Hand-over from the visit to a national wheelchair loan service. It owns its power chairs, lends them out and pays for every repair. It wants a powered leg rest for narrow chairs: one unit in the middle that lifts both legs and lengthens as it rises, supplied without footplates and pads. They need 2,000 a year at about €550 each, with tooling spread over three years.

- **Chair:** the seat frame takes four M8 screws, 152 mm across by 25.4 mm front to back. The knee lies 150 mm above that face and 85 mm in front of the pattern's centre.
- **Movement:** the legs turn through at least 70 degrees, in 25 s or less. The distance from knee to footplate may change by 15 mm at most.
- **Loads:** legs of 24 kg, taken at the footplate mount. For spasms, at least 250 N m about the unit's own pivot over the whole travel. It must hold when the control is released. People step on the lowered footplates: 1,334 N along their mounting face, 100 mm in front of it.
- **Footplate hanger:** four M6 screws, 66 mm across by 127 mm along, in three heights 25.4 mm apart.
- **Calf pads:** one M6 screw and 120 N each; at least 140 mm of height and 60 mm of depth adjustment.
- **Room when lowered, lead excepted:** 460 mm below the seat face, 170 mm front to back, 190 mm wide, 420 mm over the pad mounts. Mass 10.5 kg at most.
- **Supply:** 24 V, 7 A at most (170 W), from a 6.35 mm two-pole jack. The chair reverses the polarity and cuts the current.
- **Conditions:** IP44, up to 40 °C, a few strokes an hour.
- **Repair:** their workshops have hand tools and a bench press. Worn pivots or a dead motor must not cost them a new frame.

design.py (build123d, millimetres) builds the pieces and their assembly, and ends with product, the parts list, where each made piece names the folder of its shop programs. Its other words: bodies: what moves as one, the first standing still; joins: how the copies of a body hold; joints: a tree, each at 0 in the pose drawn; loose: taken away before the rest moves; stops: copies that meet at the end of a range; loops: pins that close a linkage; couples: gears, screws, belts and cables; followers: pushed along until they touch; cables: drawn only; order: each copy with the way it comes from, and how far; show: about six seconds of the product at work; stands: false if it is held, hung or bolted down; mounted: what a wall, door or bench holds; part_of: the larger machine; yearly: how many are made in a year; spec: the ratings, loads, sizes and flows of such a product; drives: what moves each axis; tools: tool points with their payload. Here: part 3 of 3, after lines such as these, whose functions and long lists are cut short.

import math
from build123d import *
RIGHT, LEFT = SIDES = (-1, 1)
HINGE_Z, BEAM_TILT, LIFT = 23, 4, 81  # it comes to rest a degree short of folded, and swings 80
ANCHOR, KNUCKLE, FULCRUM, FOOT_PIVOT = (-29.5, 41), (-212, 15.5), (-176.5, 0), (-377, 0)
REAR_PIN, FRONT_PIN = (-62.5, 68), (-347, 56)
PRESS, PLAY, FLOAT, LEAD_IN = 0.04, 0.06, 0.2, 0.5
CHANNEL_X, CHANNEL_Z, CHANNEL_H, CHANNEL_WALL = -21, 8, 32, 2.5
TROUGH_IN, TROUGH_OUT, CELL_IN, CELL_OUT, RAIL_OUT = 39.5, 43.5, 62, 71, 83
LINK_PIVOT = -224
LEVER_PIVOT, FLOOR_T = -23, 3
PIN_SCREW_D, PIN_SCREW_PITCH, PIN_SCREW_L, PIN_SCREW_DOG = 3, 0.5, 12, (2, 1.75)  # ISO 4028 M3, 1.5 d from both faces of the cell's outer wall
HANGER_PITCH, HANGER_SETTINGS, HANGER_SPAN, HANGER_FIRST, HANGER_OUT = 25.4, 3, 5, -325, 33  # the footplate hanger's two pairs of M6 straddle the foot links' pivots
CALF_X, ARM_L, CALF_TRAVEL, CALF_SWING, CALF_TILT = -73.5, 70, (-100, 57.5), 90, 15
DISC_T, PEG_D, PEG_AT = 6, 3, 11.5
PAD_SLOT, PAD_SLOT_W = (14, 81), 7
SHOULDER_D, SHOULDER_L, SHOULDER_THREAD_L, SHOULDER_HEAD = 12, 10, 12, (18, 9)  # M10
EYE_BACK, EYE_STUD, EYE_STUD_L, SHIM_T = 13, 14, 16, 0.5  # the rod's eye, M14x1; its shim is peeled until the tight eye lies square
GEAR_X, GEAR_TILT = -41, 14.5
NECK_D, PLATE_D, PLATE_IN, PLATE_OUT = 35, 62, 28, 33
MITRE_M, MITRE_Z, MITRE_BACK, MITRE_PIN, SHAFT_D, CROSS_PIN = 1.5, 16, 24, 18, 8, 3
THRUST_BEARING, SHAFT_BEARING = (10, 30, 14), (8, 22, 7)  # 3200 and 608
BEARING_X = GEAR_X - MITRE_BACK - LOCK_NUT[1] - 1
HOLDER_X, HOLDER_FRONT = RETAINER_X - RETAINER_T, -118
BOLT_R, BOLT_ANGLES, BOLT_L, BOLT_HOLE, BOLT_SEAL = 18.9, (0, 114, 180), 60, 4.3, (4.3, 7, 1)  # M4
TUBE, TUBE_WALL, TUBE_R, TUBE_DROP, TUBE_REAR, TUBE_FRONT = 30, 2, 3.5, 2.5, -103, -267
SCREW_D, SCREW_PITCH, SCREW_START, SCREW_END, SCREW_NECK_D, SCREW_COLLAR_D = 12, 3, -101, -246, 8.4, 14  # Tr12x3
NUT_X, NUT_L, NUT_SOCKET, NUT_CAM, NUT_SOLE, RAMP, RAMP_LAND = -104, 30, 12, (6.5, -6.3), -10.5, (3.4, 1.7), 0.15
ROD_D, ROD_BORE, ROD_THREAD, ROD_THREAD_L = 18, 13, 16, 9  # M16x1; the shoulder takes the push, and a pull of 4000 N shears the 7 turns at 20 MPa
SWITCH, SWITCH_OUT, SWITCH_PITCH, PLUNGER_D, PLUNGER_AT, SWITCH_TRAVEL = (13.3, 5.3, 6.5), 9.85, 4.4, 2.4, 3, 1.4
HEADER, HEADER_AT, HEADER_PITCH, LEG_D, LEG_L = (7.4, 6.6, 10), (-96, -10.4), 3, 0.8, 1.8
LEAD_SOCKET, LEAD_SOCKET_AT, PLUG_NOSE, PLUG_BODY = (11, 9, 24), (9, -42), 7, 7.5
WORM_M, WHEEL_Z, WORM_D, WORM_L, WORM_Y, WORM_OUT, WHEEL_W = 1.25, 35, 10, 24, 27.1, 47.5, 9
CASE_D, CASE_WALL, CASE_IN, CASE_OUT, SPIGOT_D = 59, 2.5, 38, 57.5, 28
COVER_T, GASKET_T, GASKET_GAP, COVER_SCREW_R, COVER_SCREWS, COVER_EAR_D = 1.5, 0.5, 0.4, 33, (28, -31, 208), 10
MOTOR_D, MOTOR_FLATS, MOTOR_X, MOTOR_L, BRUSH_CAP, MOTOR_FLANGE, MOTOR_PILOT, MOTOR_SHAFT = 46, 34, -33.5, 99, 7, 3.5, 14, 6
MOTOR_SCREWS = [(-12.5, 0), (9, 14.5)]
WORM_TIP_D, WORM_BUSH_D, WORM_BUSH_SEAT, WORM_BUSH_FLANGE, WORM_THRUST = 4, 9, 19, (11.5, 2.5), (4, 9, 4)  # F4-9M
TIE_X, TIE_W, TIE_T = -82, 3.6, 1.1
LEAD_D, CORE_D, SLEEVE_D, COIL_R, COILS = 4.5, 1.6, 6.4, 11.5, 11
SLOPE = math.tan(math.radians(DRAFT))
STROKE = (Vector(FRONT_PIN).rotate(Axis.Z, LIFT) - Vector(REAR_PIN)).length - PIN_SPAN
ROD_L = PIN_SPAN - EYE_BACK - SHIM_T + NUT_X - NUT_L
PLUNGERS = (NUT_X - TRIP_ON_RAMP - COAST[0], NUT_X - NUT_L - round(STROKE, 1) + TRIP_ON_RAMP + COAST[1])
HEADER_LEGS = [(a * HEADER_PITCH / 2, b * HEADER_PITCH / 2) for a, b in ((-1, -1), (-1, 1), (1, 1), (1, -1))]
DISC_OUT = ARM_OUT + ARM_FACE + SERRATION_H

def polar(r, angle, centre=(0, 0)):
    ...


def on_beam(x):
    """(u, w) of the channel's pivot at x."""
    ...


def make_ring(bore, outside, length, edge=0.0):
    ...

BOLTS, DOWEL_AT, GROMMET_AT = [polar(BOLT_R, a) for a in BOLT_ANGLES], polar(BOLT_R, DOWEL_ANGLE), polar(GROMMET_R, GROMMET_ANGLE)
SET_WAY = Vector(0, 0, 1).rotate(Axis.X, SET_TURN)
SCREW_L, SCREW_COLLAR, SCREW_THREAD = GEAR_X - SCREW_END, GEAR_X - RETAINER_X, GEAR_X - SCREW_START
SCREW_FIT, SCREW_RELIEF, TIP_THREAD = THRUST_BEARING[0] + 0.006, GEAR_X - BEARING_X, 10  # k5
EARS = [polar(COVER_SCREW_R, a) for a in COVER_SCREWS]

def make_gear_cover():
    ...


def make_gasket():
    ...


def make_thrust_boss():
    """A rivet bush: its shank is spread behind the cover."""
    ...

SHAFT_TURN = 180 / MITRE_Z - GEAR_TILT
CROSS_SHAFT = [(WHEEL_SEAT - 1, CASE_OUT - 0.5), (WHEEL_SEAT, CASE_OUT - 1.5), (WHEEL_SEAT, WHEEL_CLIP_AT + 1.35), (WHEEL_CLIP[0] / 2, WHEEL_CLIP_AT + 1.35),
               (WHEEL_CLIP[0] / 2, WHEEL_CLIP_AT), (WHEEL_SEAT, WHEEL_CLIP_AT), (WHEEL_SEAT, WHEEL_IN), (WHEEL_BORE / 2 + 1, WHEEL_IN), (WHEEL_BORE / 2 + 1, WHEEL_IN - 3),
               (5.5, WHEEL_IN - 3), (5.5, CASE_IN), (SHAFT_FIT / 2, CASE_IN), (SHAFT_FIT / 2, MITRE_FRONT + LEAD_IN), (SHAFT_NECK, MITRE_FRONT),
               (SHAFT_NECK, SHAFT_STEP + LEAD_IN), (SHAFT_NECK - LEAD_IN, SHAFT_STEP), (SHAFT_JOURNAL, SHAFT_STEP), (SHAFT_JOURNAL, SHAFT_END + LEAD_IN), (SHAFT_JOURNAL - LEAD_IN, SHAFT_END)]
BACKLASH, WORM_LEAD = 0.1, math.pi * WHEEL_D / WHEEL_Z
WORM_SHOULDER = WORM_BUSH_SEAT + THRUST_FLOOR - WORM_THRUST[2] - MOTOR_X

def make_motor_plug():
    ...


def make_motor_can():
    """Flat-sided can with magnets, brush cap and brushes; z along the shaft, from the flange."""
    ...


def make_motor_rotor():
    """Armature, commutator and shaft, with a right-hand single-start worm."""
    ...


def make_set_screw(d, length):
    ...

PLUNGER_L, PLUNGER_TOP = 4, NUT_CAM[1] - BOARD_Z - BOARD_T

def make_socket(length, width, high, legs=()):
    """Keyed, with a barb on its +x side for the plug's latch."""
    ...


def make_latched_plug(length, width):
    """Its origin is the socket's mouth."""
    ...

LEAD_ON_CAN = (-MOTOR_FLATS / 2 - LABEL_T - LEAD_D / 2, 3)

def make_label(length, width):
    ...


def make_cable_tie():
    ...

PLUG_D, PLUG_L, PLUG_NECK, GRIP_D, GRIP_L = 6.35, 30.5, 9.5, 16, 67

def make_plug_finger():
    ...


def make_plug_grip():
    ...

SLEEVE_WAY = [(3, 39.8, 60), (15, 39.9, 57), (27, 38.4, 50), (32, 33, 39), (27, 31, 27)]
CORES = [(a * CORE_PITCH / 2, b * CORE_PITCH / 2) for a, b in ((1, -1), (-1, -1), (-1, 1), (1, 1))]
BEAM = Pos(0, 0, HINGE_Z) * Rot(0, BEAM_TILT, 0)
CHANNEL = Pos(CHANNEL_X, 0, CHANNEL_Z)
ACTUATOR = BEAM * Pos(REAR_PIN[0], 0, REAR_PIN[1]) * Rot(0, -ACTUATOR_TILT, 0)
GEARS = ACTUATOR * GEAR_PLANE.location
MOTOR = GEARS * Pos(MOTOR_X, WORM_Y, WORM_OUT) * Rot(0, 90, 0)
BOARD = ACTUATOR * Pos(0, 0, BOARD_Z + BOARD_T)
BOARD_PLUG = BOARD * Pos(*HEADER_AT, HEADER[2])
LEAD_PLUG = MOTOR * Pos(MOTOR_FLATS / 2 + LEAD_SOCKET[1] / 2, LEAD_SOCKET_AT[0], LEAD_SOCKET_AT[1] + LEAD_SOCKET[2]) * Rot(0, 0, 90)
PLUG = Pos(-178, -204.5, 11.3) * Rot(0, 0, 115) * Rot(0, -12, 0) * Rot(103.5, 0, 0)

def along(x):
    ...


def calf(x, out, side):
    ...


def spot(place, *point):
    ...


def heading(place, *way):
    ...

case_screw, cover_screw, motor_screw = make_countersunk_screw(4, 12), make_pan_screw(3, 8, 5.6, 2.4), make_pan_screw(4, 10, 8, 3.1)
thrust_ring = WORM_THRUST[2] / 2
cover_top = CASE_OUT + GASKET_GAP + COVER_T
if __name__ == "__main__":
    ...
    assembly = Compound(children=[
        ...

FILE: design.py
        MOTOR * Pos(0, 0, WORM_SHOULDER) * make_ring(WORM_THRUST[0], WORM_THRUST[1] - FLOAT, thrust_ring),  # Worm thrust inner-1
        MOTOR * Pos(0, 0, WORM_SHOULDER + thrust_ring) * make_ring(WORM_THRUST[0] + FLOAT, WORM_THRUST[1], thrust_ring),  # Worm thrust outer-1
        MOTOR * make_motor_can(),  # Motor can-1
        MOTOR * Rot(0, 0, WHEEL_Z * (SHAFT_TURN - 90)) * make_motor_rotor(),  # Motor rotor-1
        *[MOTOR * Pos(*p, MOTOR_FLANGE - SLOPE * (abs(p[0]) - 3)) * motor_screw for p in MOTOR_SCREWS],  # Motor screw
        MOTOR * make_motor_plug(),  # Motor plug-1
        LEAD_PLUG * Pos(0, 0, -LEAD_SOCKET[2]) * make_socket(*LEAD_SOCKET),  # Lead socket-1
        LEAD_PLUG * make_latched_plug(*LEAD_SOCKET[:2]),  # Lead plug-1
        GEARS * Pos(0, 0, CASE_OUT) * make_gasket(),  # Gasket-1
        GEARS * Pos(0, 0, CASE_OUT + GASKET_GAP) * make_gear_cover(),  # Gear cover-1
        *[GEARS * Pos(*p, cover_top) * cover_screw for p in EARS],  # Cover screw
        GEARS * Pos(0, 0, cover_top) * make_thrust_boss(),  # Thrust boss-1
        GEARS * Pos(0, 0, CROSS_SHAFT[0][1] + 6) * make_set_screw(4, 6),  # Float screw-1
        MOTOR * Pos(-MOTOR_FLATS / 2, 0, -(MOTOR_L + BRUSH_CAP - 4) / 2) * Rot(0, -90, 0) * make_label(86, 25),  # Motor label-1
        ACTUATOR * Pos(-165, 0, TUBE / 2 - TUBE_DROP) * make_label(60, 22),  # Tube label-1
        MOTOR * Pos(0, 0, TIE_X - MOTOR_X) * make_cable_tie(),  # Cable tie-1
        PLUG * make_plug_grip(),  # Plug grip-1
        PLUG * Pos(0, 0, PLUG_NECK) * make_plug_finger(),  # Plug finger-1
    ])


def made(folder, material, finish):
    return {"folder": folder, "material": material, "finish": finish}


def bought(name, finish="blackened steel", **more):
    return {"bought": name, "finish": finish, **more}


def thread(male, d, pitch, start, end):
    return {"male": male, "d": d, "pitch": pitch, "from": start, "to": end}


def copies(name, *numbers):
    return [f"{name}-{k}" for k in numbers]


def each(k, *names):
    return [f"{name}-{k}" for name in names]


def put(names, way=None, travel=40, **more):
    return {"put": [names] if isinstance(names, str) else names, **({"from": way, "travel": travel} if way else {}), **more}


def pivot(name, on, moves, at, **more):
    return {"name": name, "type": "hinge", "on": on, "moves": moves, "at": spot(BEAM, at[0], 0, at[1]), "axis": NEAR, **more}


def pin(a, b, at):
    return {"between": [a, b], "at": spot(BEAM, at[0], 0, at[1]), "axis": NEAR}


STEEL, PLATE, TURNED, DIE_CAST = "mild steel S235", "structural steel S355", "free-cutting steel 11SMnPb30", "aluminium A380"
STAINLESS = "stainless steel 304"  # the rod, and the welded journals, which can't be plated
POWDER, ANODISED, BLACK = "#232426 paint", "#232426 anodised", "black plastic"
MOTOR_NAME = "permanent-magnet DC motor 24 V 7 A, 0.3 N m at 3600 rpm, 4800 rpm idle, ball bearings, hardened worm shaft"
SWITCH_NAME = "sealed micro switch IP67, slide plunger, changeover, 24 V 1 A, 13.3 x 5.3 x 6.5"
THRUST_NAME = "banded thrust ball bearing F4-9M, 4 x 9 x 4"
BEAD_NAME = "MIG filler wire, as laid in a fillet weld"
PLUG_NAME = "right-angle jack plug 6.35 mm, two poles"
NEAR, FAR = [0, -1, 0], [0, 1, 0]
BACK, FRONT, FOOTWARD = heading(BEAM, 0, 0, 1), heading(BEAM, 0, 0, -1), heading(BEAM, -1, 0, 0)
PUSH, PULL, ABOVE, BELOW = (heading(ACTUATOR, *way) for way in ((-1, 0, 0), (1, 0, 0), (0, 0, 1), (0, 0, -1)))
HANDS = [("right", 1, RIGHT), ("left", 2, LEFT)]
SCREW_TURNS = 360 / SCREW_PITCH


def side_bodies(hand, k):
    a, b = 2 * k - 1, 2 * k
    return {
        f"{hand} curved link": [f"Curved link-{k}", f"Link stud-{k}", f"Short bush-{a}", *each(4 * k - 2, "Link washer", "Link screw")],
        f"{hand} lever": [f"{hand.capitalize()} lever-1", f"Short bush-{b}", *each(a, "Long bush", "Tail bush")],
        f"{hand} foot link": [f"Foot link-{k}", *each(b, "Long bush", "Tail bush")],
        f"{hand} calf base": each(k, "Slot nut", "Calf base"),
        f"{hand} arm screw": each(k, "Arm screw"),
        f"{hand} calf arm": each(k, "Calf arm", "Calf disc", "Wave washer", "Bracket collar", "Bracket screw"),
        f"{hand} calf bracket": each(k, "Calf bracket"),
    }


def side_joints(hand, k, side):
    """A calf fitting is set with its arm screw slack: the arm lifts out of the serrations before it turns."""
    out, hub = [0, side, 0], spot(calf(0, 0, side))
    return [
        pivot(f"{hand} anchor", "mount", f"{hand} curved link", ANCHOR),
        pivot(f"{hand} extension", "beam", f"{hand} lever", FULCRUM),
        pivot(f"{hand} foot pivot", "beam", f"{hand} foot link", FOOT_PIVOT),
        *([pivot("channel pivot", "right lever", "channel", on_beam(LEVER_PIVOT))] if side == RIGHT else []),
        {"name": f"{hand} calf height", "type": "slide", "on": "channel", "moves": f"{hand} calf base", "at": hub, "axis": [1, 0, 0], "range": CALF_TRAVEL,
         "comes_out": True, "after": {f"{hand} calf clamp": 360}, "holds_by": [f"Calf base-{k}", "Channel-1"]},  # the slot is open toward the foot
        {"name": f"{hand} calf clamp", "type": "screw", "on": f"{hand} calf base", "moves": f"{hand} arm screw", "at": hub, "axis": out, "pitch": 1.25, "range": [0, 360]},
        {"name": f"{hand} calf depth", "type": "turn-slide", "on": f"{hand} calf base", "moves": f"{hand} calf arm", "at": hub, "axis": out,
         "range": {"slide": [0, 1], "turn": sorted([0, -side * CALF_SWING])}, "after": {f"{hand} calf clamp": 360, f"{hand} calf depth.slide": 1},
         "holds_by": each(k, "Calf arm", "Calf base")},
        {"name": f"{hand} calf tilt", "type": "hinge", "on": f"{hand} calf arm", "moves": f"{hand} calf bracket", "at": spot(calf(-ARM_L, 0, side)), "axis": NEAR,
         "range": [-CALF_TILT, CALF_TILT], "holds_by": each(k, "Wave washer", "Calf bracket")},  # the pad follows the leg on the tight screw's shoulder
    ]

def link_steps(hand, k, side):
    out, inward, a, b = [0, side, 0], [0, -side, 0], 2 * k - 1, 2 * k
    ends = range(4 * k - 3, 4 * k + 1)
    return [
        {"group": f"{hand} curved", "steps": [put(f"Curved link-{k}"), put([f"Link stud-{k}", f"Short bush-{a}"], inward)]}, put(f"@{hand} curved", out, 80),
        {"group": f"{hand} lever", "steps": [put(f"{hand.capitalize()} lever-1"), put([f"Short bush-{b}", f"Long bush-{a}"], inward), put(f"Tail bush-{a}", out)]}, put(f"@{hand} lever", out, 80),
        {"group": f"{hand} foot", "steps": [put(f"Foot link-{k}"), put(f"Long bush-{b}", inward), put(f"Tail bush-{b}", out)]}, put(f"@{hand} foot", out, 80),
        put(copies("Link washer", *ends), out), put(copies("Link screw", *ends), out),
    ]


def calf_steps(hand, k, side):
    out, pair = [0, side, 0], (2 * k - 1, 2 * k)
    return [put(copies("Channel pin", *pair), out, 70), put(copies("Pin screw", *pair), [0, 0, -1]), put(f"Slot nut-{k}", [-1, 0, 0], 160),
            *[put(name, out, 120) for name in each(k, "Calf base", "Calf arm", "Arm screw", "Calf disc", "Calf bracket", "Wave washer", "Bracket collar", "Bracket screw")]]


def on_actuator(place, point, way):
    return ["actuator", spot(place, *point), heading(place, *way)]


COIL_WAY = [(-186, -127, 65), (-181, -116, 81), (-179, -99, 91), (-175, -82, 99)]
# The lead runs into its heat-set coils and out of them no tighter than they are wound: (place, direction)
RUN_IN = [((-207, -124, 31), (0.1, 0.8, 0.6)), ((-199, -112, 47), (0.3, 0.1, 0.95))]
RUN_OUT = [((-201, -76, 74), (-0.85, 0.35, 0.4)), ((-208, -71, 83), (-0.15, 0.4, 0.9))]  # behind the coils


def sleeve_way():
    path = Edge.make_spline([Vector(p) for p in SLEEVE_WAY])
    return [on_actuator(GEARS, path @ (k / 4), path % (k / 4)) for k in range(5)]


def lead_way():
    """From the plug through the coils, under the tie and along the motor into the sleeve."""
    axis, steps = Edge.make_spline([Vector(p) for p in COIL_WAY]), 8

    def coil(k):
        at = k / (COILS * steps)
        plane = Plane(axis @ at, x_dir=(axis % at).cross(Vector(0, 0, 1)), z_dir=axis % at)
        return plane.from_local_coords(polar(COIL_R, 180 + 360 * k / steps))
    turns = [on_actuator(Pos(), coil(k), (coil(k + 0.01) - coil(k - 0.01)).normalized()) for k in range(1, COILS * steps - 2)]
    run_in, run_out = ([on_actuator(Pos(), *p) for p in run] for run in (RUN_IN, RUN_OUT))
    return [*[["plug", spot(PLUG, x, 0, 0), heading(PLUG, 1, 0, 0)] for x in (GRIP_L - 20, GRIP_L + 2)], *run_in, *turns, *run_out,
            on_actuator(MOTOR, (*LEAD_ON_CAN, TIE_X - MOTOR_X), (0, 0.1, 1)), on_actuator(GEARS, (-40, 35.5, 67.5), (1, 0.12, 0)),
            sleeve_way()[0]]


def core_way(k):
    """From before the holder through the grommet, and down into the board's plug."""
    x, y = (a + b for a, b in zip(GROMMET_AT, CORES[k]))
    return [*[on_actuator(along(at), (x, y, 0), (0, 0, -1)) for at in (HOLDER_FRONT - 4, TUBE_REAR - 1)],
            *[on_actuator(BOARD_PLUG, (*HEADER_LEGS[k], PLUG_BODY + z), (0, 0, -1)) for z in (1.5, -1)]]


def lead_cores(k):
    """One from the sleeve to the lead's plug, one from its socket to the board."""
    x, forward = (k - 0.5) * HEADER_PITCH, (0, 0, -1)
    return [[on_actuator(GEARS, Vector(SLEEVE_WAY[-1]) + (0, 1.8 * k - 0.9, 0), (-0.7, 0, -0.7)), on_actuator(ACTUATOR, (GEAR_X - 10, -21, 25 + 2 * k), (-1, 0, 0)),
             *[on_actuator(LEAD_PLUG, (x, 0, PLUG_BODY + z), forward) for z in (3, -1)]],
            [*[on_actuator(LEAD_PLUG, (x, 0, z - LEAD_SOCKET[2]), forward) for z in (1, -2)],
             on_actuator(ACTUATOR, (HOLDER_FRONT - 15 - 2 * k, -16, 16.5), (0, 1, 0.1)), *core_way(k)]]


def motor_core(k):
    """From the motor's plug behind the gear case, and forward beside the housing."""
    x = (k - 0.5) * HEADER_PITCH
    return [*[on_actuator(MOTOR, (x, MOTOR_D / 2 - 2, z), (0, 0, 1)) for z in (-1, MOTOR_FLANGE + 1)],
            on_actuator(GEARS, (-12 - 2 * k, 42, 34), (0, -0.3, -1)), on_actuator(ACTUATOR, (-85, -16.5 - 2 * k, 24), (-1, 0, -0.1)),
            on_actuator(ACTUATOR, (HOLDER_FRONT - 4, -18 - 2 * k, 22.5), (-1, 0, 0)), on_actuator(ACTUATOR, (HOLDER_FRONT - 11 - 2 * k, -12.5, 20.5), (0, 1, -0.3)), *core_way(k + 2)]


product = {
    "name": "Articulating foot platform drive for a power wheelchair",
    "yearly": 2000,
    "pieces": {
        "Cross tube": made("cross_tube", STEEL, POWDER),
        "End block": made("end_block", STEEL, POWDER),
        "Clevis plate": made("clevis_plate", STEEL, POWDER),
        "Hinge ear": made("hinge_ear", STEEL, POWDER),
        "Anchor tube": made("anchor_tube", STEEL, POWDER),
        "Anchor bar": made("anchor_bar", TURNED, "zinc steel"),
        "Hinge pin": made("hinge_pin", TURNED, "zinc steel"),
        "Beam": made("beam", STEEL, POWDER),
        "Hinge tube": made("hinge_tube", STEEL, POWDER),
        "Lug": made("lug", STEEL, POWDER),
        "Pivot bar": made("pivot_bar", TURNED, "zinc steel"),
        "Curved link": made("curved_link", PLATE, POWDER),
        "Link stud": made("link_stud", STAINLESS, POWDER),
        "Right lever": made("right_lever", PLATE, POWDER),
        "Left lever": made("left_lever", PLATE, POWDER),
        "Foot link": made("foot_link", PLATE, POWDER),
        "Channel": made("channel", "aluminium 6063-T6", ANODISED),
        "Channel pin": made("channel_pin", "alloy steel 42CrMo4", "zinc steel"),
        "Tail bush": made("tail_bush", "acetal (POM)", BLACK),
        "Right end cap": made("right_end_cap", "PA6-GF30", BLACK),
        "Left end cap": made("left_end_cap", "PA6-GF30", BLACK),
        "Slot nut": made("slot_nut", STEEL, "blackened steel"),
        "Calf base": made("calf_base", DIE_CAST, POWDER),
        "Calf arm": made("calf_arm", DIE_CAST, POWDER),
        "Calf disc": made("calf_disc", DIE_CAST, POWDER),
        "Calf bracket": made("calf_bracket", PLATE, POWDER),
        "Housing": made("housing", DIE_CAST, POWDER),
        "Eye": {**made("eye", "aluminium 6061-T6", ANODISED), "threads": [thread(True, EYE_STUD, 1, [0, 0, -EYE_BACK - 2], [0, 0, -EYE_BACK - EYE_STUD_L])]},
        "Rear pin": made("rear_pin", TURNED, "blackened steel"),
        "Front pin": made("front_pin", TURNED, "blackened steel"),
        "Bearing carrier": made("bearing_carrier", "aluminium 6061-T6", "aluminium"),
        "Bearing retainer": made("bearing_retainer", PLATE, "zinc steel"),
        "Lead screw": {**made("lead_screw", "steel C45", "steel"), "threads": [thread(True, SCREW_D, SCREW_PITCH, [0, 0, SCREW_THREAD], [0, 0, SCREW_L]),
                                                                               thread(True, THRUST_BEARING[0], 1, [0, 0, MITRE_BACK], [0, 0, SCREW_RELIEF])]},
        "Tube holder": made("tube_holder", "aluminium 6061-T6", ANODISED),
        "Guide tube": made("guide_tube", "aluminium 6063-T6", ANODISED),
        "Drive nut": {**made("drive_nut", "sintered bronze", "bronze"), "threads": [thread(False, ROD_THREAD, 1, [0, 0, NUT_L], [0, 0, NUT_L - NUT_SOCKET + 1.5]),
                                                                                   thread(False, SCREW_D, SCREW_PITCH, [0, 0, 0], [0, 0, NUT_L - NUT_SOCKET])]},
        "Push rod": {**made("push_rod", STAINLESS, "stainless steel"), "threads": [thread(True, ROD_THREAD, 1, [0, 0, -2], [0, 0, -ROD_THREAD_L]),
                                                                                   thread(False, EYE_STUD, 1, [0, 0, ROD_L], [0, 0, ROD_L - EYE_STUD_L - 2])]},
        "Rod guide": made("rod_guide", "PA6", BLACK),
        "Switch board": made("switch_board", "FR4", "green plastic"),
        "Gear case": made("gear_case", DIE_CAST, POWDER),
        "Cross shaft": made("cross_shaft", "alloy steel 42CrMo4", "steel"),
        "Worm bush": made("worm_bush", "phosphor bronze", POWDER),
        "Wiper": made("wiper", "rubber NBR", "black rubber"),
        "Gasket": made("gasket", "rubber NBR", "black rubber"),
        "Gear cover": made("gear_cover", "steel DC01", POWDER),
        "Thrust boss": made("thrust_boss", "cold-heading steel C10C", "blackened steel"),
        "Hinge screw": bought("ISO7380 M8x16"),
        "Link screw": bought("ISO7380 M6x12"),
        "Pin screw": bought("set screw with dog point ISO 4028 M3x12", material="steel", grams=0.5,
                            threads=[thread(True, PIN_SCREW_D, PIN_SCREW_PITCH, [0, 0, 0], [0, 0, PIN_SCREW_DOG[1] - PIN_SCREW_L])]),
        "End cap screw": bought("ISO7380 M3x12"),
        "Arm screw": bought("ISO7380 M8x22"),
        "Bracket screw": bought("shoulder screw 12 x 10, thread M10 x 12", material="steel", grams=33, threads=[thread(True, 10, 1.5, [0, 0, 0], [0, 0, -SHOULDER_THREAD_L])]),  # 8 N m
        "Wave washer": bought("DIN137 M12"),
        "Tip screw": bought("ISO7380 M4x8"),
        "Case screw": bought("ISO10642 M4x12"),
        "Cover screw": bought("ISO7045 M3x8"),
        "Motor screw": bought("ISO7045 M4x10"),
        "Guide screw": bought("TAPPING 2.9x9.5"),
        "Grease plug": bought("ISO4026 M5x5"),
        "Float screw": bought("ISO4026 M4x6"),
        "Pin clip": bought("DIN6799 8"),
        "Shaft bearing inner": bought("BEARING 608", "steel"),
        "Shaft bearing outer": bought("BEARING 608", "steel"),
        "Thrust bearing inner": bought("double-row angular contact ball bearing 3200-2RS, 10 x 30 x 14", "steel", material="steel", grams=15),
        "Thrust bearing outer": bought("double-row angular contact ball bearing 3200-2RS, 10 x 30 x 14", "steel", material="steel", grams=35),
        "Link washer": bought("large washer ISO 7093 M6, black zinc", material="steel", grams=3),
        "Bracket collar": bought("spacer 12.2 x 17 x 4, black zinc", material="steel", grams=3.4),
        "Eye shim": bought("laminated shim 14 x 18 x 1, peeled in steps of 0.05", "stainless steel", material="stainless steel", grams=0.4),
        "Tip stop": bought("thick washer DIN 7349 M4, 4.3 x 12 x 1.6", "steel", material="steel", grams=1.2),
        "Hinge bush": bought("flanged polymer plain bearing 12 x 14 x 12", BLACK, material="PA6-GF30", grams=1),
        "Short bush": bought("flanged polymer plain bearing 10 x 12 x 6", BLACK, material="PA6-GF30", grams=0.5),
        "Long bush": bought("flanged polymer plain bearing 10 x 12 x 12", BLACK, material="PA6-GF30", grams=0.8),
        "Eye bush": bought("wrapped plain bearing 10 x 12 x 20", "bronze", material="bronze", grams=5),
        "Shaft bush": bought("polymer plain bearing 4 x 5.5 x 6", BLACK, material="PA6-GF30", grams=0.1),
        "Gear pin": bought("spring pin ISO 8752 3x16", material="spring steel", grams=0.6),
        "Holder screw": bought("thread-forming socket cap screw DIN 7500 E M4x60", material="steel", grams=7,
                               threads=[thread(True, 4, -0.7, [0, 0, 0], [0, 0, -BOLT_L])]),  # hardened and waxed, 3 N m
        "Seal washer": bought("bonded seal washer M4, 4.3 x 7 x 1", "zinc steel", material="steel", grams=0.2),
        "Holder seal": bought("ORING 43x1.5", "black rubber"),
        "Holder set screw": bought("ISO4026 M4x2.5"),
        "Bottom lock screw": bought("ISO4026 M4x5"),
        "Dowel": bought("ISO2338 3x30", "steel"),
        "Lock nut": bought("ISO4035 M10x1", "zinc steel"),
        "Worm wheel": bought("throated worm wheel, module 1.25, 35 teeth, CuSn12, bore 14 with keyway 4 D10", "bronze", material="bronze", grams=107),  # sold matched to the motor's worm
        "Wheel key": bought("parallel key DIN 6885 B 4x4x8", "steel", material="steel", grams=1),
        "Worm thrust inner": bought(THRUST_NAME, "steel", material="steel", grams=0.6),
        "Worm thrust outer": bought(THRUST_NAME, "steel", material="steel", grams=0.6),
        "Wheel clip": bought("DIN6799 12"),
        "Mitre gear": bought("mitre gear, module 1.5, 16 teeth, bore 8, hardened", "steel", material="steel", grams=26),
        "Motor can": bought(MOTOR_NAME, POWDER, material="steel", grams=290, threads=[thread(False, 4, 0.7, [*p, 0], [*p, -8]) for p in MOTOR_SCREWS]),
        "Motor rotor": bought(MOTOR_NAME, "steel", material="steel", grams=280),
        "End switch": bought(SWITCH_NAME, BLACK, material="PBT", grams=0.5),
        "Switch plunger": bought(SWITCH_NAME, "red plastic", material="PBT", grams=0.02),
        "Grommet": bought("four-wire sealing grommet for a 7 mm hole", "black rubber", material="rubber EPDM", grams=0.3),
        "Board socket": bought("keyed board header, 2 x 2 poles, 3 mm pitch, 8.5 A", BLACK, material="PA6", grams=0.7),
        "Board plug": bought("keyed crimp plug with latch, 2 x 2 poles, 3 mm pitch, 8.5 A", BLACK, material="PA6", grams=0.8),
        "Lead socket": bought("sealed in-line socket, 2 poles, 10 A, with adhesive pad", BLACK, material="PA6", grams=2.5),
        "Lead plug": bought("sealed in-line plug with latch, 2 poles, 10 A", BLACK, material="PA6", grams=1.5),
        "Motor plug": bought("keyed plug with two 2.8 mm blade receptacles, 10 A", BLACK, material="PA6", grams=0.5),
        **{f"{name} bead": bought(BEAD_NAME, POWDER, material="steel", grams=grams) for name, grams in (("Block", 4.5), ("Clevis", 3.3), ("Anchor", 2), ("Hinge", 2.8))},
        "Motor label": bought("self-adhesive rating label 86 x 25", "white plastic", material="PET", grams=0.3),
        "Tube label": bought("self-adhesive serial label 60 x 22", "white plastic", material="PET", grams=0.2),
        "Cable tie": bought("cable tie 3.6 x 200", BLACK, material="PA6", grams=1),
        "Plug grip": bought(PLUG_NAME, POWDER, material="zinc", grams=28),
        "Plug finger": bought(PLUG_NAME, "chrome", material="brass", grams=7),
    },
    "bodies": {
        "mount": ["Cross tube-1"],
        "beam": ["Beam-1", "Hinge tube-1", "Front pin-1", "Pin clip-2", *[c for k in (1, 2) for c in each(k, "Hinge bead", "Hinge bush", "Lug", "Pivot bar")], *copies("Link washer", 3, 4, 7, 8), *copies("Link screw", 3, 4, 7, 8)],
        "channel": ["Channel-1", "Right end cap-1", "Left end cap-1", *copies("End cap screw", 1, 2), *[c for k in (1, 2, 3, 4) for c in each(k, "Channel pin", "Pin screw")]],
        **{name: members for hand, k, _ in HANDS for name, members in side_bodies(hand, k).items()},
        "actuator": [*each(1, "Housing", "Eye bush", "Shaft bush", "Grease plug", "Bearing carrier", "Thrust bearing outer", "Dowel", "Bearing retainer", "Tube holder", "Holder seal",
                           "Holder set screw", "Guide tube", "Bottom lock screw", "Rod guide", "Wiper", "Guide screw", "Switch board", "Board socket", "Board plug", "Grommet",
                           "Gear case", "Worm bush", "Worm thrust outer", "Motor can", "Motor plug", "Lead socket", "Lead plug", "Gasket", "Gear cover", "Thrust boss",
                           "Float screw", "Motor label", "Tube label", "Cable tie"),
                     *[c for k in (1, 2) for c in each(k, "End switch", "Shaft bearing outer", "Motor screw")],
                     *[c for k in (1, 2, 3) for c in each(k, "Case screw", "Cover screw", "Holder screw", "Seal washer")]],
        "rod": ["Drive nut-1", "Push rod-1", "Eye shim-1", "Eye-1", "Eye bush-2"],
        "lead screw": each(1, "Lead screw", "Thrust bearing inner", "Lock nut", "Mitre gear", "Gear pin", "Tip stop", "Tip screw"),
        "cross shaft": ["Cross shaft-1", "Worm wheel-1", "Wheel key-1", "Wheel clip-1", "Mitre gear-2", "Gear pin-2", *copies("Shaft bearing inner", 1, 2)],
        "rotor": ["Motor rotor-1", "Worm thrust inner-1"],
        "plug": each(1, "Plug grip", "Plug finger"),
        "inner plunger": ["Switch plunger-1"],
        "outer plunger": ["Switch plunger-2"],
    },
    "joins": [
        # MIG fillet welds, with 309L wire on the stainless journals. The beads of ears, lugs and studs are left off
        *[[a, b, "weld"] for k in (1, 2) for a, b in ((f"End block-{k}", "Cross tube-1"), (f"Clevis plate-{k}", "Cross tube-1"), (f"Hinge ear-{k}", "Cross tube-1"),
                                                     (f"Clevis plate-{k}", "Anchor tube-1"), (f"Lug-{k}", "Beam-1"), (f"Link stud-{k}", f"Curved link-{k}"))],
        ["Hinge tube-1", "Beam-1", "weld"],
        *[[a, b, "weld"] for k in (1, 2) for a, b in ((f"Block bead-{k}", f"End block-{k}"), (f"Clevis bead-{2 * k - 1}", f"Clevis plate-{k}"), (f"Clevis bead-{2 * k}", f"Clevis plate-{k}"),
                                                     (f"Anchor bead-{k}", f"Clevis plate-{k}"), (f"Hinge bead-{k}", "Beam-1"))],
        *[[a, b, "press"] for hand, k, _ in HANDS for a, b in (
            (f"Hinge bush-{k}", "Hinge tube-1"), (f"Pivot bar-{k}", "Beam-1"), (f"Short bush-{2 * k - 1}", f"Curved link-{k}"),
            (f"Tail bush-{2 * k - 1}", f"{hand.capitalize()} lever-1"), (f"Tail bush-{2 * k}", f"Foot link-{k}"),
            (f"Short bush-{2 * k}", f"{hand.capitalize()} lever-1"), (f"Long bush-{2 * k - 1}", f"{hand.capitalize()} lever-1"), (f"Long bush-{2 * k}", f"Foot link-{k}"),
            (f"Gear pin-{k}", f"Mitre gear-{k}"), (f"Shaft bearing outer-{k}", "Gear case-1"), (f"Shaft bearing inner-{k}", "Cross shaft-1"))],
        *[[*each(1, a, b), "press"] for a, b in (("Anchor bar", "Anchor tube"), ("Thrust bearing outer", "Bearing carrier"), ("Thrust bearing inner", "Lead screw"), ("Dowel", "Bearing carrier"), ("Eye bush", "Housing"),
                                                 ("Grommet", "Tube holder"), ("Worm bush", "Gear case"), ("Worm thrust outer", "Worm bush"), ("Motor plug", "Motor can"))],
        ["Eye bush-2", "Eye-1", "press"], ["Shaft bush-1", "Housing-1", "press"], ["Board plug-1", "Board socket-1", "snap"], ["Lead plug-1", "Lead socket-1", "snap"],
        ["Thrust boss-1", "Gear cover-1", "stake"], ["Wiper-1", "Rod guide-1", "glue"], ["Lead socket-1", "Motor can-1", "glue"],
        # Epoxy fills the tube's socket; sealant closes the rod guide and the gear case's spigot
        ["Guide tube-1", "Tube holder-1", "glue"], ["Rod guide-1", "Guide tube-1", "glue"], ["Gear case-1", "Housing-1", "glue"],
        # Thread locker; the pivot, pin and set screws are bought with a locking patch
        ["Float screw-1", "Thrust boss-1", "glue"], ["Lock nut-1", "Lead screw-1", "glue"], ["Eye-1", "Push rod-1", "glue"], ["Push rod-1", "Drive nut-1", "glue"],
        *[[part, "Switch board-1", "solder"] for part in (*copies("End switch", 1, 2), "Board socket-1")],
        ["Motor label-1", "Motor can-1", "glue"], ["Tube label-1", "Guide tube-1", "glue"], ["Cable tie-1", "Motor can-1", "tie"],
    ],
    "joints": [
        pivot("lift", "mount", "beam", (0, 0)),
        pivot("actuator swing", "mount", "actuator", REAR_PIN),
        {"name": "stroke", "type": "slide", "on": "actuator", "moves": "rod", "at": spot(along(NUT_X)), "axis": PUSH, "range": [0, round(STROKE, 1)]},
        {"name": "screw", "type": "hinge", "on": "actuator", "moves": "lead screw", "at": spot(along(BEARING_X)), "axis": PUSH},
        {"name": "wheel", "type": "hinge", "on": "actuator", "moves": "cross shaft", "at": spot(GEARS, 0, 0, PLATE_OUT), "axis": NEAR},
        {"name": "motor", "type": "hinge", "on": "actuator", "moves": "rotor", "at": spot(MOTOR), "axis": heading(MOTOR, 0, 0, 1)},
        *[{"name": f"{end} switch", "type": "slide", "on": "actuator", "moves": f"{end} plunger", "at": spot(BOARD, x, SWITCH_OUT, PLUNGER_TOP), "axis": ABOVE, "range": travel}
          for end, x, travel in zip(("inner", "outer"), PLUNGERS, ([0, SWITCH_TRAVEL], [-SWITCH_TRAVEL, 0]))],
        *[joint for hand in HANDS for joint in side_joints(*hand)],
        {"name": "plug", "type": "slide", "on": "actuator", "moves": "plug", "at": spot(PLUG), "axis": [0, 0, 1], "range": [0, 40], "loose": True},
    ],
    "loops": [pin("rod", "beam", FRONT_PIN), pin("left lever", "channel", on_beam(LEVER_PIVOT)),
              *[loop for hand, _, _ in HANDS for loop in (pin(f"{hand} curved link", f"{hand} lever", KNUCKLE), pin(f"{hand} foot link", "channel", on_beam(LINK_PIVOT)))]],
    "couples": [
        {"follows": "screw", "drive": "stroke", "ratio": -SCREW_TURNS, "between": ["Lead screw-1", "Drive nut-1"]},
        {"follows": "wheel", "drive": "screw", "ratio": -1, "between": ["Mitre gear-2", "Mitre gear-1"]},
        {"follows": "motor", "drive": "wheel", "ratio": WHEEL_Z, "between": ["Motor rotor-1", "Worm wheel-1"]},
    ],
    "followers": [{"joint": f"{end} switch", "between": [f"Switch plunger-{k}", "Drive nut-1"], "toward": 1} for k, end in ((1, "inner"), (2, "outer"))],
    "stops": [{"joint": f"{hand} calf height", "at": CALF_TRAVEL[1], "between": [f"Slot nut-{k}", f"{hand.capitalize()} end cap-1"]} for hand, k, _ in HANDS],
    # 4200 rpm / 35 x 3 mm = 6 mm/s: the lift takes 20 s and moves the channel 185 mm toward the foot. The screw locks itself only above a friction of about 0.09, so a brake is still needed.
    # Worm, mitres and screw run in synthetic EP grease, NLGI 1 (friction 0.05 on the worm, 0.10 on the screw): 4000 N takes 4.1 N m at the screw
    # and 0.19 N m, 4.6 A, at the motor, or 0.28 N m with both at 0.12; the motor gives 0.3. The heaviest legs ask 1840 N and 2.4 A.
    # At 4000 N the wheel's teeth see 53 MPa, and the worm pushes its thrust bearing, rated 800 N, with 186 N; the clevis welds see 75 MPa.
    # Blocked at 7 A, the rod pushes or pulls with 6300 N at most: 72 MPa in the lock nut's thread, 360 MPa in a holder screw, 120 MPa in the clevis welds.
    # Unloaded, the motor coasts 2.6 mm of stroke after a switch opens; the low switch opens 4.2 mm before the channel would meet the beam,
    # and past the high one all stays clear for 2.8 mm.
    "drives": [{"joint": "stroke", "by": ["Motor can-1", "Motor rotor-1"], "rated": 4000, "peak": 4000, "speed": 6}],
    "tools": [{"on": "Channel-1", "at": spot(CHANNEL, HANGER_FIRST, 0, 0), "payload_kg": 24}],
    # One rail: 24 V, 7 A at most, from the chair's seat controller through jack plug, coiled lead, in-line plug and 0.75 mm2 cores to poles 1 (tip) and 4 (sleeve)
    # of the board's plug; poles 2 and 3 go to the motor's plug. The controller reverses it, limits it, and cuts it when the control is let go.
    # In each line a MOSFET stops one direction, and its body diode lets the motor back away. The normally closed end switches carry only the gates' 1 mA.
    # Whichever way the motor runs, one body diode carries its current; copper on the board's back spreads that heat.
    # A suppressor diode lies across the motor, and the board is lacquered. There is no brake, encoder or fan; the fuse is the chair's.
    "cables": [
        {"d": LEAD_D, "finish": BLACK, "through": lead_way()},
        {"d": SLEEVE_D, "finish": "black rubber", "through": sleeve_way()},  # the lead's end, in its shrink sleeve
        *[{"d": CORE_D, "finish": BLACK, "through": way} for k in (0, 1) for way in (*lead_cores(k), motor_core(k))],
    ],
    "order": [
        put("Cross tube-1"), put("End block-1", NEAR), put("End block-2", FAR), put(copies("Block bead", 1, 2), BACK), put(copies("Hinge ear", 1, 2), FRONT),
        put(copies("Clevis plate", 1, 2), FOOTWARD), put(copies("Clevis bead", 1, 2, 3, 4), FOOTWARD), put("Anchor tube-1", NEAR, 70), put("Anchor bead-1", NEAR), put("Anchor bead-2", FAR),
        put("Anchor bar-1", NEAR, 70),
        {"group": "beam", "steps": [put("Beam-1"), put("Hinge tube-1", NEAR, 80), put("Hinge bead-1", NEAR), put("Hinge bead-2", FAR), put(copies("Lug", 1, 2), BACK),
                                    put(copies("Pivot bar", 1, 2), NEAR, 60), put("Hinge bush-1", NEAR), put("Hinge bush-2", FAR)]},
        put("@beam", FRONT, 90), put("Hinge pin-1", NEAR, 120), put("Hinge screw-1", NEAR), put("Hinge screw-2", FAR),
        *[step for hand in HANDS for step in link_steps(*hand)],
        {"group": "channel", "steps": [put("Channel-1"), put(["Right end cap-1", "Left end cap-1"], [1, 0, 0]), put(copies("End cap screw", 1, 2), [1, 0, 0])]},
        put("@channel", [0, 0, -1], 60),
        *[step for hand in HANDS for step in calf_steps(*hand)],
        {"group": "spindle", "steps": [put("Lead screw-1"), put(each(1, "Thrust bearing inner", "Thrust bearing outer"), PULL), put("Lock nut-1", PULL), put("Bearing carrier-1", PULL),
                                       put("Dowel-1", PULL), put("Mitre gear-1", PULL), put("Gear pin-1", NEAR)]},
        {"group": "switches", "steps": [put("Switch board-1"), *[put(each(k, "End switch", "Switch plunger"), ABOVE) for k in (1, 2)], put("Board socket-1", ABOVE)]},
        # The cores are drawn through the grommet and plugged in while the holder's back is open
        {"group": "tube", "steps": [put("Tube holder-1"), put("Guide tube-1", PUSH), put("Bottom lock screw-1", BELOW), put("Grommet-1", PUSH), put("@switches", PULL, 190),
                                    put("Board plug-1", path=[heading(ACTUATOR, 0, 0, PLUG_NOSE), heading(ACTUATOR, 30, 0, 0)]), put("Holder seal-1", PULL), put("Tube label-1", ABOVE)]},
        # The bearings are pressed on by their inner rings, with the shaft's collar on the anvil, and then into the case by their outer rings
        {"group": "shaft", "steps": [put("Cross shaft-1"), *[put(each(k, "Shaft bearing inner", "Shaft bearing outer"), FAR, 70) for k in (1, 2)],
                                     put("Wheel key-1", heading(GEARS, *polar(1, SHAFT_TURN), 0))]},
        {"group": "worm tip", "steps": [put("Worm bush-1"), put(each(1, "Worm thrust inner", "Worm thrust outer"), heading(MOTOR, 0, 0, -1))]},
        {"group": "gear head", "steps": [put("Gear case-1"), put("@worm tip", heading(MOTOR, 0, 0, -1), 70),
                                         put("@shaft", FAR, 60), put("Mitre gear-2", FAR, 60), put("Gear pin-2", heading(GEARS, *polar(1, SHAFT_TURN), 0))]},
        {"group": "cover", "steps": [put("Gear cover-1"), put("Thrust boss-1", NEAR)]},
        {"group": "actuator", "steps": [
            put("Housing-1"), put("Shaft bush-1", NEAR, 70), put("@spindle", PUSH, 70), put("Bearing retainer-1", PUSH, 180), put("@tube", PUSH, 210),
            put(copies("Seal washer", 1, 2, 3), PUSH), put(copies("Holder screw", 1, 2, 3), PUSH, 70), put("Holder set screw-1", heading(ACTUATOR, *SET_WAY)),
            put("Drive nut-1", PUSH, 180, aside={"Switch plunger-2": heading(ACTUATOR, 0, 0, -SWITCH_TRAVEL)}), put("Tip stop-1", PUSH), put("Tip screw-1", PUSH), put("Push rod-1", PUSH, 160),
            put("Rod guide-1", PUSH), put("Guide screw-1", BELOW), put("Wiper-1", PUSH), put("Eye shim-1", PUSH), put("Eye-1", PUSH),
            put(copies("Eye bush", 1, 2), FAR), put("@gear head", NEAR, 70), put(copies("Case screw", 1, 2, 3), NEAR), put("Worm wheel-1", NEAR),
            put("Wheel clip-1", path=[heading(GEARS, *polar(13, SHAFT_TURN), 0), heading(GEARS, 0, 0, 30)]),
            put(each(1, "Motor can", "Motor rotor"), path=[heading(MOTOR, 0, 0, -7 * WORM_LEAD), heading(MOTOR, 0, 0, -45)], lead=WORM_LEAD, at=spot(MOTOR)),
            put("Motor screw-1", path=[heading(MOTOR, 0, 0, 10.5), heading(MOTOR, -40, 0, 0)]), put("Motor screw-2", heading(MOTOR, 0, 0, 1), 80),
            put("Gasket-1", NEAR), put("@cover", NEAR), put(copies("Cover screw", 1, 2, 3), NEAR),
            put("Float screw-1", NEAR), put("Grease plug-1", ABOVE), put("Motor label-1", NEAR),
            put("Motor plug-1", heading(MOTOR, 0, 0, 1)), put("Lead socket-1", heading(MOTOR, 0, 1, 0)), put("Lead plug-1", path=[heading(MOTOR, 0, 0, 8), heading(MOTOR, 0, 30, 0)])]},
        put("@actuator", BACK, 90), put(each(1, "Rear pin", "Front pin"), NEAR, 80), put(copies("Pin clip", 1, 2), BACK),
        put("Cable tie-1", in_place="tied"), put(each(1, "Plug grip", "Plug finger"), [0, 0, 1], 150),
    ],
    "show": [{"move": {"stroke": round(STROKE, 1)}, "seconds": 3}, {"move": {f"{hand} calf tilt": CALF_TILT for hand, _, _ in HANDS}, "seconds": 0.5},
             {"move": {"stroke": 0, **{f"{hand} calf tilt": 0 for hand, _, _ in HANDS}}, "seconds": 3}],
    "stands": False,
    "mounted": copies("End block", 1, 2),
    "part_of": "power wheelchair",
    "spec": {
        "grams": 9300,
        "volts": 24, "watts": 170, "ip": 44,
        "work": [{"drive": "stroke", "by": "motor", "out": "lift", "travel": LIFT, "newtons": 100000, "rated": 4000}],  # 4000 N at the rod, after the gearing; its lever is 70 mm
        "loads": [{"on": "Calf bracket-2", "newtons": 120, "way": [0, 0, 1], "at": spot(CHANNEL, CALF_X - ARM_L, RAIL_OUT + DISC_OUT + DISC_T + sum(PAD_SLOT) / 2, -CHANNEL_Z)}],  # one whole leg
        "mates": [["End block-1", "M8"], ["End block-2", "M8"]],
    },
}
